**Background**

Small workshops build camera-piloted racing quadcopters in the 250 class. They choose their own motors, boards, camera and battery, but want a bare frame that takes the common sizes without drilling. We will supply about 1,000 frames a year.

**Goals**

- Carry four motors with 127 mm propellers turning about 25 mm above the motor seats. At full thrust the propellers clear the frame by at least 1 mm.
- Carry 0.4 kg of battery and equipment.
- Take 5 N of thrust at each motor, and a 50 N knock on any motor seat without lasting bend.
- Take an 80 N hand pressing on the middle of the top.
- Weigh no more than 180 g bare.
- Hold the flight controller midway between the motors, with 20 mm of free height above its mount. The power board needs 8 mm.
- Keep the camera lens, which reaches 12 mm ahead of its mount, behind the frame's front edge.
- Come apart for repair with one hand tool.

**Constraints**

- Motor axes are 250 mm apart on the diagonal, within 5 mm.
- Motors have four M3 holes on a 16 × 19 mm cross or four M2 on a 12 × 16 mm cross. A shaft clip up to 5 mm across projects from the base.
- Controller and power board are 36 mm square, with M3 holes on a 30.5 mm square. A cable bundle up to 15 mm thick joins them.
- The camera board is 32 mm square, with M2 holes on a 28 mm square and a lens holder up to 22 mm across.
- The battery is held by a 20 mm strap. Speed controllers are tied on near the motors.
- One aerial up to 8 mm thick and two up to 5 mm leave at the tail.
- Use is outdoors, with constant propeller vibration; no joint may work loose.
- The finish is blue, on faces and edges.

# The design

**What the propellers leave for the body**

The 250 mm diagonal and the 127 mm propellers fix most of the plan. With the motors on a square, they stand 177 mm apart. The propeller tip then comes to 88.4 − 63.5 = 24.9 mm from the centre line. With 2 mm of clearance and all the 6 mm posts on the plates' edges, the post rows are 40 mm apart. Plates of that width leave 2 mm on each side of a 36 mm board, too little for a strap slot.

So I spread the motors sideways, to 190 mm across and 164 mm along. The diagonal is √(190² + 164²) = 251 mm. Plates 53 mm wide, with the inner posts on their edges, leave 8.5 mm on each side of a board. Front and rear propellers are 37 mm apart.

Corner posts on the same edges would clear the tip by only 95 − 26.5 − 3 − 63.5 = 2 mm. An upward 50 N knock would lean the propeller in by about 6 mm, onto the post, and a blade that breaks there can hit someone. So the corner posts stand 36 mm apart, which leaves 95 − 18 − 3 − 63.5 = 10.5 mm. On the 177 mm square, wider plates with corner posts as clear of the tips would put those posts 2 × (24.9 − 10.5 − 3) = 23 mm apart. The 17 mm between them would not pass a 22 mm lens holder.

**One plate for spine and arms**

| Choice | Taken | Alternative | Why it loses |
|---|---|---|---|
| Motor layout | 190 × 164 mm | 177 mm square | No room for strap slots beside the boards or, with the corner posts moved in, for the lens between them |
| Arms | One piece with the spine | Separate crossbars under the spine | Two 53 × 23 × 2 mm overlaps add 14 g, most of the mass margin |
| Boards | Stacked in the middle | End to end | The controller leaves the centre |
| Camera mount | Upright plate held by tabs | Bent bracket with screws | A bend and more screws for a light part |
| Sheet | Aluminium 7075-T6 | Glass laminate | About a third as stiff, so a knock leans the propellers in too far |
| Sheet | Aluminium 7075-T6 | Carbon laminate | Lighter, but blue only by a coating |

Separate crossbars would be easier to replace. I accept that a bent arm costs the owner a whole bottom plate.

**How thick the arms must be**

The knock governs. From the motor axis to the corner post is 77 mm. Across the post hole, the 23 mm arm keeps 19.8 mm, not counting the spine beside it. At 2 mm thick, 50 N gives 50 × 77 / (19.8 × 2² / 6) = 292 MPa, under 60% of 7075-T6's yield of some 500 MPa, before the hole's stress concentration. Thrust of 5 N gives 29 MPa.

In 1.5 mm sheet the knock gives 519 MPa, past yield. A 3 mm plate adds 42 g and breaks the mass limit. I take 2 mm.

Thrust also leans the propellers inward. The arm's slope is 5 × 77² / (2 × 72,000 × 15.3) = 0.0135, which moves a propeller 25 mm up by 0.3 mm. For posts on the plates' edges, 68.5 mm from the motor, I estimate 0.6 mm with the crossbar's root included. The lean grows at most with the square of that length, so here it is 0.6 × (77 / 68.5)² = 0.76 mm, and 9.7 mm of the 10.5 mm remains.

An upward 50 N knock leans the propeller ten times as far, by 7.6 mm, and leaves 2.9 mm. In glass laminate the arm alone would lean it by 10 mm before the root gives at all.

**Thin decks on stock posts**

The decks and the camera plate are 1.2 mm thick. In 2 mm sheet they would add 24 g and take the frame to about 185 g.

For the hand load I treat the top deck as a beam over the 85 mm between the inner posts. Beside the central hole and the strap slots, 28 mm of width is left. The stress is (80 × 85 / 4) / (28 × 1.2² / 6) = 253 MPa, half of yield. In a climb the payload presses with at most 4 × 5 = 20 N.

Eight 37 mm standoffs carry the top deck. The camera plate sets their length: its screw slots reach 17.5 mm from the lens axis, so at 35 mm they would break through its lower edge. Four 10 mm spacers carry the middle deck. That leaves 10 mm for the power board and 37 − 10 − 1.2 = 25.8 mm above the controller's deck.

**Slots for gear that the builder picks**

- Each motor pad has four diagonal slots, 3.2 mm wide. They take both motor crosses, the M2 screws with washers. A 6 mm centre hole clears the shaft clip.
- Diagonal slots on all three levels take M3 screws on squares from 29 to 43.5 mm.
- A 19 mm central hole passes cables between levels. Strap slots are 22.5 mm long.
- Each arm has a tie slot for its speed controller. The crossbars and the bays of the spine and top deck have more.
- The top deck's tail has a 10 mm hole between two of 6 mm for the aerials.

The plates conduct wherever the anodising is scratched, so boards must stand clear of them on the builder's own spacers. On a bare edge of the middle deck, vibration could also chafe the cable bundle until the battery shorts and burns, so a rubber grommet lines that deck's central hole and leaves 15 mm free.

**Joints that stay tight**

Each post end takes an M3 button head step screw. Its 4 mm shoulder seats on the plate round a 3.2 mm hole, metal on metal. At 0.5 N m it clamps with about 0.5 / (0.2 × 0.003) = 830 N, or some 180 MPa under the shoulder. An O-ring sits round each shoulder, outside the load path. Thread locker guards against vibration.

Standoffs take 8 mm screws. In a spacer, two of those would need 6 + 6.8 = 12.8 mm of a 10 mm thread and would meet, so spacers take 6 mm screws.

The camera plate has no screws. One tab enters the bottom plate and two enter the top deck. Its upper shoulder stands 0.2 mm above the standoffs, so the screwed-down deck bows over it and clamps it. The corner posts, 36 mm apart, hold the deck stiffly there: I estimate 110 N, and 30 to 200 N over the tolerances.

**Pieces and processes at 1,000 a year**

| Piece | Count | Material | Process |
|---|---|---|---|
| Bottom plate, 2 mm | 1 | Aluminium 7075-T6 | Laser-cut, brushed, anodised blue |
| Top deck, middle deck, camera plate, 1.2 mm | 1 each | Aluminium 7075-T6 | The same |
| Standoff M3 × 37 | 8 | Aluminium 6061-T6 | Bought |
| Spacer M3 × 10 | 4 | Aluminium 6061-T6 | Bought |
| Step screw M3 × 8 / M3 × 6 | 16 / 8 | Stainless steel 304 | Bought |
| O-ring 3.8 × 1.5 | 24 | NBR | Bought |
| Grommet, 15 mm bore, for a 19 mm hole | 1 | NBR | Bought |

A thousand sets do not justify punching dies for four outlines with this many openings. Laser cutting asks only for flat parts with through features, so nothing is bent or tapped in the plates. Anodising after cutting colours the edges too.

**Assembly from the bottom up**

1. Push the O-rings onto the screws and the grommet into the middle deck.
2. Screw the spacers to the bottom plate, then the middle deck to the spacers, while the driver has free room above.
3. Screw on the standoffs from below.
4. Stand the camera plate in its slot.
5. Lower the top deck over its tabs and tighten the eight screws evenly.

For service, eight screws free the top deck and four more free the middle deck. All take a 2 mm hexagon key.

**Check against the brief**

| Target | Verdict |
|---|---|
| Diagonal 250 ± 5 mm | Met: 251 mm |
| Propeller clearance 1 mm at full thrust | To be tested: 10.5 mm at rest, 9.7 mm estimated at thrust |
| Payload 0.4 kg | Met: 20 N in a climb, a quarter of the hand load |
| Thrust 5 N per motor | Met: 29 MPa; even three times that at a hole's edge stays below 7075-T6's fatigue strength of some 160 MPa |
| 50 N knock | Not shown yet: 292 MPa across the arm is under 60% of yield, but the post hole's edge sees about twice that, past yield. The edge must be worked out with the spine beside it and tested, and the arm widened there if it keeps a bend |
| 80 N hand | Met: 253 MPa, half of yield |
| Mass 180 g | Met: about 160 g. Plates (150 cm² × 0.2 + 107 cm² × 0.12) × 2.81 = 120 g, posts 22 g, screws, rings and grommet 19 g. The specification's 148 g is a rougher estimate |
| Controller central, 20 mm above; power board 8 mm | Met: 25.8 and 10 mm, if the controller's screws project less than 2 mm below the middle deck; the grommet projects 1 mm |
| Lens behind front edge, 12 mm | Met: 14.4 mm from camera plate to the top deck's edge |
| One hand tool | To be tested: a 2 mm key fits every screw, but a round post may turn with its screw and need holding at the other end; the buyer must say whether a second such key is allowed |
| Motor, board, camera, strap, tie and aerial fits | Met by the slots and holes above; the lens opening is 26 mm |
| No loosening | To be tested |
| Outdoor use | Not shown: anodised plates and stainless screws suit it, but sunlight and ozone crack NBR; the rings and grommet must become EPDM, or their life be tested |
| Blue faces and edges | Met on the plates, which are anodised after cutting; posts and screws stay plain metal, and the buyer has yet to be asked about that |

Weak spots, of which I accept only the first, as it lies beyond the 50 N asked and costs only a bottom plate:

- A knock of about 85 N, as in a crash, bends an arm for good.
- An upward knock beyond about 50 × 10.5 / 7.6 = 69 N can still bring a propeller onto a corner post, and a blade that breaks there can hit someone. The lean is an estimate and needs measuring on first parts. Whether such knocks call for propeller guards, which the model lacks, is a question for the buyer.
- The camera plate keeps only 1 mm of metal between its lower screw slots and its lower edge. If that strip cracks under vibration, the plate and the standoffs must be longer.
- The camera clamp depends on a 0.2 mm step, and its force needs measuring on first parts. If the plate can rattle, the step must be raised.

design.py (build123d, millimetres) builds the pieces and their assembly, and ends with product, the parts list, where each made piece names the folder of its shop programs. Its other words: bodies: what moves as one, the first standing still; order: each copy with the way it comes from, and how far; part_of: the larger machine; carries: the load of its use; yearly: how many are made in a year; spec: the ratings, loads, sizes and flows of such a product; tools: tool points with their payload.

FILE: design.py
"""Bare H frame of a 250 class racing quadcopter. The nose points to -Y."""

import math

from build123d import *


# Sheet
PLATE_T = 2
DECK_T = 1.2
BODY_W = 53
BLEND_R = 1

# Rotor seats, for propellers up to 127 mm, which pass the corner standoffs by 10.5 mm
MOTOR_SPAN = 190
MOTOR_BASE = 164
PAD_D = 28
ARM_W = 23
ARM_ROOT_R = 5
CLIP_HOLE_D = 6  # room for the clip on the motor shaft's end
MOTOR_CROSS = (16, 19)  # standard mount of 22 mm outrunners: four M3 on a 16 x 19 cross
SMALL_MOTOR_CROSS = (12, 16)  # standard mount of 18 mm outrunners: four M2, with washers, on a 12 x 16 cross
MOUNT_SLOT_W = 3.2  # for M3
SMALL_HOLE_D = 2.2  # for M2
MOTOR_SLOT_CIRCLES = (
    SMALL_MOTOR_CROSS[0] + MOUNT_SLOT_W - SMALL_HOLE_D,
    MOTOR_CROSS[1],
)

# Cable tie slots in the arms and crossbars
TIE_SLOT_W = 2.2
ARM_SLOT_SPAN = 110
ARM_EYE_PITCH = 19.5
ARM_EYE_D = 5
BAR_SLOT_L = 26  # ends short of the corner standoffs' screws and rings

# Posts: stock round aluminium standoffs and spacers, M3 female at both ends
POST_D = 6
POST_ROWS = BODY_W  # the inner standoffs and the spacers stand on the plates' edges
CORNER_POST_ROWS = 36  # further in, as a 50 N knock from below leans a propeller in by about 7.6 mm
INNER_POST_PITCH = 85
SPACER_PITCH = 54
STANDOFF_L = 37
SPACER_L = 10
POST_EDGE = 0.2
POST_HOLE_D = 3.2  # close M3 clearance, which leaves a seat for the screw's shoulder
THREAD_D = 3
THREAD_PITCH = 0.5
THREAD_DEPTH = 8
TAP_DRILL_D = THREAD_D - THREAD_PITCH
TAP_DRILL_DEPTH = 10
DRILL_ANGLE = 118
DRILL_POINT = TAP_DRILL_D / 2 / math.tan(math.radians(DRILL_ANGLE / 2))
THREAD_MOUTH_D = 3.5

# Openings of the spine and the decks
SLOT_W = 3
EYE_D = 6
CENTRE_HOLE_D = 19
BOARD_SQUARE = 30.5  # standard mount of 36 mm flight controllers and power boards: four M3 on a 30.5 square
BOARD_SLOT_SQUARES = (29, 43.5)  # at the outer ends an M3 nut or washer still clears the spacers and their rings
STRAP_ROWS = 38.5
STRAP_SLOT_L = 22.5
BAY_HOLE_PITCH = 80
BAY_HOLE_D = 18
BAY_SLOT_L = 45
SIDE_SLOT_ROWS = 34.5
SIDE_SLOT_PITCH = 88
SIDE_SLOT_L = 37
SIDE_EYE_PITCH = 23.5
MIDDLE_SLOT_PITCH = 44
MIDDLE_SLOT_L = 9.5
AERIAL_Y = 71
AERIAL_HOLE_D = 10
AERIAL_EYE_PITCH = 26

# Camera plate
CAMERA_Y = -70
CAMERA_W = 43
CAMERA_H = STANDOFF_L
LENS_D = 26
CAMERA_SQUARES = (26.5, 32)  # takes the standard 32 mm camera board: four M2 on a 28 square
TAB_W = 14
TAB_PITCH = CAMERA_W - TAB_W
DECK_TAB_SLOT_W = 1.4
PLATE_TAB_SLOT_W = 1.5  # as narrow as the laser cuts in the bottom plate
TAB_PLAY = 0.15  # by which a slot's straight flanks are longer than its tab
# The plate's upper shoulder stands higher than the standoffs. Screwed down, the top deck bows over it as a leaf spring
# of some 560 N/mm and clamps it with 110 N; with the laser's 0.1 and the standoffs' 0.05 either way, with 30 to 200 N.
CAMERA_NIP = 0.2  # the deck is drawn flat, as it is cut
TAB_LEAD = 0.3

# Stock M3 step screws with a button head, each with an O-ring round its shoulder.
# The shoulder seats on the plate and clamps it to the post, metal on metal; the ring is outside that load path.
SCREW_L = 8  # below the shoulder, into a standoff
SHORT_SCREW_L = 6  # below the shoulder, into a spacer
SHOULDER_D = 4
SHOULDER_L = 1.2
THREAD_RUN_OUT = 2 * THREAD_PITCH  # lies within the plate
HEAD_D = 5.7
HEAD_H = 1.65
HEAD_RIM = 0.25
HEAD_FLAT_D = 2.6
HEAD_DOME_R = 2.6
SOCKET_AF = 2
SOCKET_DEPTH = 1.1
SCREW_TIP = 0.35
RING_BORE = 3.8  # stretched on the shoulder, so that it stays on its screw
RING_CORD = 1.5  # squeezed by a fifth; the ring is drawn round, sunk into screw and plate

# Stock rubber grommet, which keeps the cable bundle off the edge of the middle deck's central hole
GROMMET_BORE = 15
GROMMET_D = 22
GROMMET_LIP = 1  # on each face of the deck

# Ratings: the owner's battery and gear, one rotor at full throttle, and a hand on the top deck
PAYLOAD_KG = 0.4
THRUST_N = 5
HAND_N = 80

# Heights of the plates' undersides; the frame stands on its lower screw heads
PLATE_Z = HEAD_H + SHOULDER_L
POST_Z = PLATE_Z + PLATE_T
MIDDLE_Z = POST_Z + SPACER_L
TOP_Z = POST_Z + STANDOFF_L


def corners(across, along):
    """The four corners of a rectangle about the origin."""
    return [(x * across / 2, y * along / 2) for y in (-1, 1) for x in (-1, 1)]


MOTORS = corners(MOTOR_SPAN, MOTOR_BASE)
CORNER_POSTS = corners(CORNER_POST_ROWS, MOTOR_BASE)
INNER_POSTS = corners(POST_ROWS, INNER_POST_PITCH)
STANDOFFS = CORNER_POSTS + INNER_POSTS
SPACERS = corners(POST_ROWS, SPACER_PITCH)
ARM_SLOTS = corners(ARM_SLOT_SPAN, MOTOR_BASE)
SIDE_SLOTS = corners(SIDE_SLOT_ROWS, SIDE_SLOT_PITCH)


def diagonal_slots(near, far, width):
    """Four slots at 45 degrees, for screws anywhere between two hole circles."""
    with BuildSketch(mode=Mode.PRIVATE) as slots:
        with PolarLocations((near + far) / 4, 4, start_angle=45):
            SlotCenterToCenter((far - near) / 2, width)
    return slots.sketch


def square_mount(squares, width):
    """Diagonal slots for boards whose holes lie on a square between two sizes."""
    return diagonal_slots(*(side * math.sqrt(2) for side in squares), width)


def controller_openings():
    """Cable hole, board slots and strap slots in the middle of all three levels."""
    with BuildSketch(mode=Mode.PRIVATE) as openings:
        Circle(CENTRE_HOLE_D / 2)
        add(square_mount(BOARD_SLOT_SQUARES, MOUNT_SLOT_W))
        with GridLocations(STRAP_ROWS, 0, 2, 1):
            SlotOverall(STRAP_SLOT_L, SLOT_W, rotation=90)
    return openings.sketch


def bay_openings():
    """Lightening holes and tie slots of the front and rear bays, alike in spine and top deck."""
    with BuildSketch(mode=Mode.PRIVATE) as openings:
        with GridLocations(0, BAY_HOLE_PITCH, 1, 2):
            Circle(BAY_HOLE_D / 2)
            SlotOverall(BAY_SLOT_L, SLOT_W, rotation=90)
        with Locations(*SIDE_SLOTS):
            SlotOverall(SIDE_SLOT_L, SLOT_W, rotation=90)
            with GridLocations(0, SIDE_EYE_PITCH, 1, 2):
                Circle(EYE_D / 2)
    return openings.sketch


def tab_slot(width):
    """Slot for one tab of the camera plate; its flanks guide the tab, and its round ends relieve the tab's corners."""
    with BuildSketch(mode=Mode.PRIVATE) as slot:
        SlotCenterToCenter(TAB_W + TAB_PLAY, width)
    return slot.sketch


def on_sides(vertices, reach):
    """The corners on the two long edges of the spine or a deck, within reach of its middle."""
    return vertices.filter_by(lambda v: abs(abs(v.X) - BODY_W / 2) < 1e-6 and abs(v.Y) < reach)


def deck_outline(post_pitch, posts):
    """A deck whose end posts stand post_pitch apart, with a round ear at each of the given posts on its edges."""
    with BuildSketch(mode=Mode.PRIVATE) as outline:
        Rectangle(BODY_W, post_pitch + POST_D)
        with Locations(*posts):
            Circle(POST_D / 2)
        fillet(on_sides(outline.vertices(), post_pitch / 2), BLEND_R)
    return outline.sketch


def make_bottom_plate():
    with BuildPart() as plate:
        # Spine, crossbars, motor pads and ears
        with BuildSketch() as outline:
            Rectangle(BODY_W, MOTOR_BASE)
            with GridLocations(0, MOTOR_BASE, 1, 2):
                Rectangle(MOTOR_SPAN, ARM_W)
            fillet(on_sides(outline.vertices(), MOTOR_BASE / 2), ARM_ROOT_R)
            with Locations(*MOTORS):
                Circle(PAD_D / 2)
            pad_necks = outline.vertices().filter_by(lambda v: POST_ROWS < abs(v.X) < MOTOR_SPAN / 2)
            fillet(pad_necks, BLEND_R)
            with Locations(*INNER_POSTS, *SPACERS):
                Circle(POST_D / 2)
            fillet(on_sides(outline.vertices(), INNER_POST_PITCH / 2 + POST_D), BLEND_R)
        extrude(amount=PLATE_T)
        # Motor mounts
        with BuildSketch():
            with Locations(*MOTORS):
                Circle(CLIP_HOLE_D / 2)
                add(diagonal_slots(*MOTOR_SLOT_CIRCLES, MOUNT_SLOT_W))
        extrude(amount=PLATE_T, mode=Mode.SUBTRACT)
        # Tie slots of the arms and crossbars
        with BuildSketch():
            with Locations(*ARM_SLOTS):
                Rectangle(ARM_EYE_PITCH, TIE_SLOT_W)
                with GridLocations(ARM_EYE_PITCH, 0, 2, 1):
                    Circle(ARM_EYE_D / 2)
            with GridLocations(0, MOTOR_BASE, 1, 2):
                SlotOverall(BAR_SLOT_L, TIE_SLOT_W)
        extrude(amount=PLATE_T, mode=Mode.SUBTRACT)
        # Openings of the spine; under the middle deck they follow the top deck's
        with BuildSketch():
            add(controller_openings())
            add(bay_openings())
            with Locations((0, CAMERA_Y)):
                add(tab_slot(PLATE_TAB_SLOT_W))
        extrude(amount=PLATE_T, mode=Mode.SUBTRACT)
        with Locations(*STANDOFFS, *SPACERS):
            Hole(POST_HOLE_D / 2)
    return plate.part


def make_top_deck():
    with BuildPart() as deck:
        with BuildSketch() as outline:
            add(deck_outline(MOTOR_BASE, INNER_POSTS))
            levels = outline.vertices().group_by(Axis.Y)
            fillet(levels[0] + levels[-1], POST_D / 2)
        extrude(amount=DECK_T)
        with BuildSketch():
            add(controller_openings())
            add(bay_openings())
            with Locations((0, CAMERA_Y)), GridLocations(TAB_PITCH, 0, 2, 1):
                add(tab_slot(DECK_TAB_SLOT_W))
        extrude(amount=DECK_T, mode=Mode.SUBTRACT)
        # Aerial holes in the tail
        with Locations((0, AERIAL_Y)):
            Hole(AERIAL_HOLE_D / 2)
            with GridLocations(AERIAL_EYE_PITCH, 0, 2, 1):
                Hole(EYE_D / 2)
        with Locations(*STANDOFFS):
            Hole(POST_HOLE_D / 2)
    return deck.part


def make_middle_deck():
    with BuildPart() as deck:
        extrude(deck_outline(SPACER_PITCH, SPACERS), amount=DECK_T)
        with BuildSketch():
            add(controller_openings())
            with GridLocations(STRAP_ROWS, 0, 2, 1):
                Circle(EYE_D / 2)
            with GridLocations(0, MIDDLE_SLOT_PITCH, 1, 2):
                SlotOverall(MIDDLE_SLOT_L, SLOT_W, rotation=90)
        extrude(amount=DECK_T, mode=Mode.SUBTRACT)
        with Locations(*SPACERS):
            Hole(POST_HOLE_D / 2)
    return deck.part


def make_camera_plate():
    """Drawn flat about the lens, with its top toward +Y."""
    with BuildPart() as plate:
        with BuildSketch() as outline:
            Rectangle(CAMERA_W, CAMERA_H)
            # One tab into the bottom plate, two into the top deck
            with Locations((0, -CAMERA_H / 2)):
                Rectangle(TAB_W, PLATE_T, align=(Align.CENTER, Align.MAX))
            with Locations((0, CAMERA_H / 2)), GridLocations(TAB_PITCH, 0, 2, 1):
                Rectangle(TAB_W, DECK_T, align=(Align.CENTER, Align.MIN))
            # The shoulder between the upper tabs, on which the top deck presses
            with Locations((0, CAMERA_H / 2)):
                Rectangle(TAB_PITCH - TAB_W, CAMERA_NIP, align=(Align.CENTER, Align.MIN))
            levels = outline.vertices().group_by(Axis.Y)
            chamfer(levels[0] + levels[-1], TAB_LEAD)
        extrude(amount=DECK_T)
        Hole(LENS_D / 2)
        extrude(square_mount(CAMERA_SQUARES, SLOT_W), amount=DECK_T, mode=Mode.SUBTRACT)
    return plate.part


def make_standoff():
    with BuildPart() as post:
        Cylinder(POST_D / 2, STANDOFF_L, align=(Align.CENTER, Align.CENTER, Align.MIN))
        chamfer(post.edges().filter_by(GeomType.CIRCLE), POST_EDGE)
        # A blind M3 thread in each end
        ends = post.faces().filter_by(Plane.XY)
        with Locations(*ends):
            CounterSinkHole(THREAD_D / 2, THREAD_MOUTH_D / 2, THREAD_DEPTH, counter_sink_angle=90)
            Hole(TAP_DRILL_D / 2, TAP_DRILL_DEPTH)
            with Locations((0, 0, -TAP_DRILL_DEPTH - DRILL_POINT / 2)):
                Cone(0, TAP_DRILL_D / 2, DRILL_POINT, mode=Mode.SUBTRACT)
    return post.part


def make_spacer():
    with BuildPart() as post:
        Cylinder(POST_D / 2, SPACER_L, align=(Align.CENTER, Align.CENTER, Align.MIN))
        chamfer(post.edges().filter_by(GeomType.CIRCLE), POST_EDGE)
        # Tapped M3 right through
        ends = post.faces().filter_by(Plane.XY)
        with Locations(*ends):
            CounterSinkHole(THREAD_D / 2, THREAD_MOUTH_D / 2, SPACER_L, counter_sink_angle=90)
    return post.part


def make_screw(length=SCREW_L):
    """Drawn with the shoulder's seat on Z = 0 and the thread pointing down."""
    top = SHOULDER_L + HEAD_H
    with BuildPart() as screw:
        with BuildSketch(Plane.XZ):
            with BuildLine():
                rim, flat = (HEAD_D / 2, SHOULDER_L + HEAD_RIM), (HEAD_FLAT_D / 2, top)
                Polyline(flat, (0, top), (0, -length), (THREAD_D / 2 - SCREW_TIP, -length),
                         (THREAD_D / 2, SCREW_TIP - length), (THREAD_D / 2, 0), (SHOULDER_D / 2, 0),
                         (SHOULDER_D / 2, SHOULDER_L), (HEAD_D / 2, SHOULDER_L), rim)
                RadiusArc(flat, rim, HEAD_DOME_R)
            make_face()
        revolve(axis=Axis.Z)
        with BuildSketch(Plane.XY.offset(top)):
            RegularPolygon(SOCKET_AF / 2, 6, major_radius=False)
        extrude(amount=-SOCKET_DEPTH, mode=Mode.SUBTRACT)
    return screw.part


def make_short_screw():
    return make_screw(SHORT_SCREW_L)


def make_ring():
    with BuildPart() as ring:
        Torus((RING_BORE + RING_CORD) / 2, RING_CORD / 2)
    return ring.part


def make_grommet():
    """Drawn about the middle of the deck's thickness, with a lip on each face."""
    lip_z = (DECK_T + GROMMET_LIP) / 2
    with BuildPart() as grommet:
        Cylinder(CENTRE_HOLE_D / 2, DECK_T)
        with Locations((0, 0, -lip_z), (0, 0, lip_z)):
            Cylinder(GROMMET_D / 2, GROMMET_LIP)
        Hole(GROMMET_BORE / 2)
    return grommet.part


if __name__ == "__main__":
    standoff, spacer = make_standoff(), make_spacer()
    screw, short_screw, ring = make_screw(), make_short_screw(), make_ring()

    # Where a ring and its screw sit on a plate, with Z pointing away from it
    standoff_seats = [Location((x, y, PLATE_Z), (180, 0, 0)) for x, y in STANDOFFS]
    standoff_seats += [Location((x, y, TOP_Z + DECK_T)) for x, y in STANDOFFS]
    spacer_seats = [Location((x, y, PLATE_Z), (180, 0, 0)) for x, y in SPACERS]
    spacer_seats += [Location((x, y, MIDDLE_Z + DECK_T)) for x, y in SPACERS]

    assembly = Compound(children=[
        Location((0, 0, PLATE_Z)) * make_bottom_plate(),  # Bottom plate-1
        Location((0, 0, MIDDLE_Z)) * make_middle_deck(),  # Middle deck-1
        Location((0, 0, TOP_Z)) * make_top_deck(),  # Top deck-1
        Location((0, CAMERA_Y + DECK_T / 2, POST_Z + CAMERA_H / 2), (90, 0, 0)) * make_camera_plate(),  # Camera plate-1
        *[Location((x, y, POST_Z)) * standoff for x, y in STANDOFFS],  # Standoff
        *[Location((x, y, POST_Z)) * spacer for x, y in SPACERS],  # Spacer
        *[seat * screw for seat in standoff_seats],  # Screw
        *[seat * short_screw for seat in spacer_seats],  # Short screw
        *[seat * Pos(Z=SHOULDER_L / 2) * ring for seat in standoff_seats + spacer_seats],  # O-ring
        Location((0, 0, MIDDLE_Z + DECK_T / 2)) * make_grommet(),  # Grommet-1
    ])


# A 50 N knock on a pad takes the arm to 0.58 of yield across its post hole; a crash of twice that bends it
SHEET = "aluminium 7075-T6"
BLUE = "#2460a4 anodised aluminium"
ABOVE, BELOW = [0, 0, 1], [0, 0, -1]


def copies(piece, numbers):
    return [f"{piece}-{n}" for n in numbers]


def thread(male, start, end):
    return {"male": male, "d": THREAD_D, "pitch": THREAD_PITCH, "from": [0, 0, start], "to": [0, 0, end]}


def bought_post(kind, length, threads):
    return {"bought": f"aluminium round {kind} M{THREAD_D} x {length}, threaded, outside {POST_D}",
            "material": "aluminium 6061-T6", "finish": "aluminium", "threads": threads}


def bought_screw(length):
    return {"bought": f"button head step screw M{THREAD_D} x {length}, shoulder {SHOULDER_D} x {SHOULDER_L}, hexagon socket, A2-70",
            "material": "stainless steel 304", "finish": "stainless steel", "threads": [thread(True, -THREAD_RUN_OUT, -length)]}


def screw_on(screws, side, travel):
    """Steps that push a ring onto each screw's shoulder, then drive the screws in from that side."""
    pairs = [
        {"group": f"{screw} with its ring",
         "steps": [{"put": [screw]}, {"put": [RING_OF[screw]], "from": [-v for v in side], "travel": 12}]}
        for screw in screws
    ]
    return [*pairs, {"put": ["@" + pair["group"] for pair in pairs], "from": side, "travel": travel}]


UNDER_STANDOFFS, ON_TOP_DECK = copies("Screw", range(1, 9)), copies("Screw", range(9, 17))
UNDER_SPACERS, ON_MIDDLE_DECK = copies("Short screw", range(1, 5)), copies("Short screw", range(5, 9))
RING_OF = dict(zip(UNDER_STANDOFFS + ON_TOP_DECK + UNDER_SPACERS + ON_MIDDLE_DECK, copies("O-ring", range(1, 25))))

# The frame is sold bare and is one rigid body: motors, boards, battery and wiring are the owner's.
product = {
    "name": "250 class racing quadcopter frame",
    "yearly": 1000,
    "part_of": "racing quadcopter",
    "pieces": {
        "Bottom plate": {"folder": "bottom_plate", "material": SHEET, "finish": BLUE},
        "Middle deck": {"folder": "middle_deck", "material": SHEET, "finish": BLUE},
        "Top deck": {"folder": "top_deck", "material": SHEET, "finish": BLUE},
        "Camera plate": {"folder": "camera_plate", "material": SHEET, "finish": BLUE},
        "Standoff": bought_post("standoff", STANDOFF_L, [thread(False, 0, THREAD_DEPTH), thread(False, STANDOFF_L, STANDOFF_L - THREAD_DEPTH)]),
        "Spacer": bought_post("spacer", SPACER_L, [thread(False, 0, SPACER_L)]),
        "Screw": bought_screw(SCREW_L),
        "Short screw": bought_screw(SHORT_SCREW_L),
        "O-ring": {"bought": f"ORING {RING_BORE}x{RING_CORD}", "material": "rubber NBR", "finish": "black rubber"},
        "Grommet": {"bought": f"rubber grommet, bore {GROMMET_BORE}, for a {CENTRE_HOLE_D} hole in {DECK_T} sheet, outside {GROMMET_D}",
                    "material": "rubber NBR", "finish": "black rubber"},
    },
    "bodies": {"frame": ["Bottom plate-1"]},
    # Every screw is tightened onto its shoulder with 0.5 N m, about 800 N, and undoes with a 2 mm key for service.
    # All 24 get a drop of medium thread locker, which is no piece here
    "order": [
        {"put": ["Bottom plate-1"]},
        {"put": copies("Spacer", range(1, 5)), "from": ABOVE, "travel": 15},
        *screw_on(UNDER_SPACERS, BELOW, 30),
        # The grommet's soft lower lip is squeezed through the deck's hole by hand
        {"group": "Middle deck with its grommet",
         "steps": [{"put": ["Middle deck-1"]}, {"put": ["Grommet-1"], "from": ABOVE, "travel": 12}]},
        {"put": ["@Middle deck with its grommet"], "from": ABOVE, "travel": 25},
        *screw_on(ON_MIDDLE_DECK, ABOVE, 50),
        {"put": copies("Standoff", range(1, 9)), "from": ABOVE, "travel": 25},
        *screw_on(UNDER_STANDOFFS, BELOW, 30),
        {"put": ["Camera plate-1"], "from": ABOVE, "travel": 45},
        {"put": ["Top deck-1"], "from": ABOVE, "travel": 70},
        *screw_on(ON_TOP_DECK, ABOVE, 95),
    ],
    "tools": [{"on": "Top deck-1", "at": [0, 0, TOP_Z + DECK_T], "payload_kg": PAYLOAD_KG}],
    "carries": [{"on": ["Top deck-1"], "newtons": len(MOTORS) * THRUST_N}],  # the most that the payload presses in a climb
    "spec": {
        "size": [MOTOR_SPAN + PAD_D, MOTOR_BASE + PAD_D, TOP_Z + DECK_T + SHOULDER_L + HEAD_H],
        "grams": 148,
        # The motor mounts are 12 x 16 and 16 x 19 crosses, listed by the circle that they share
        "mates": [["Middle deck-1", f"holes {BOARD_SQUARE}"], ["Bottom plate-1", f"PCD {MOTOR_CROSS[0]}"]],
        "loads": [
            # In flight the aircraft's inertia balances the thrust; here the frame stands free
            *[{"on": "Bottom plate-1", "newtons": THRUST_N, "way": ABOVE, "at": [x, y, POST_Z]} for x, y in MOTORS],
            {"on": "Top deck-1", "newtons": HAND_N, "way": BELOW, "at": [0, CENTRE_HOLE_D / 2 + SLOT_W, TOP_Z + DECK_T]},
        ],
    },
}
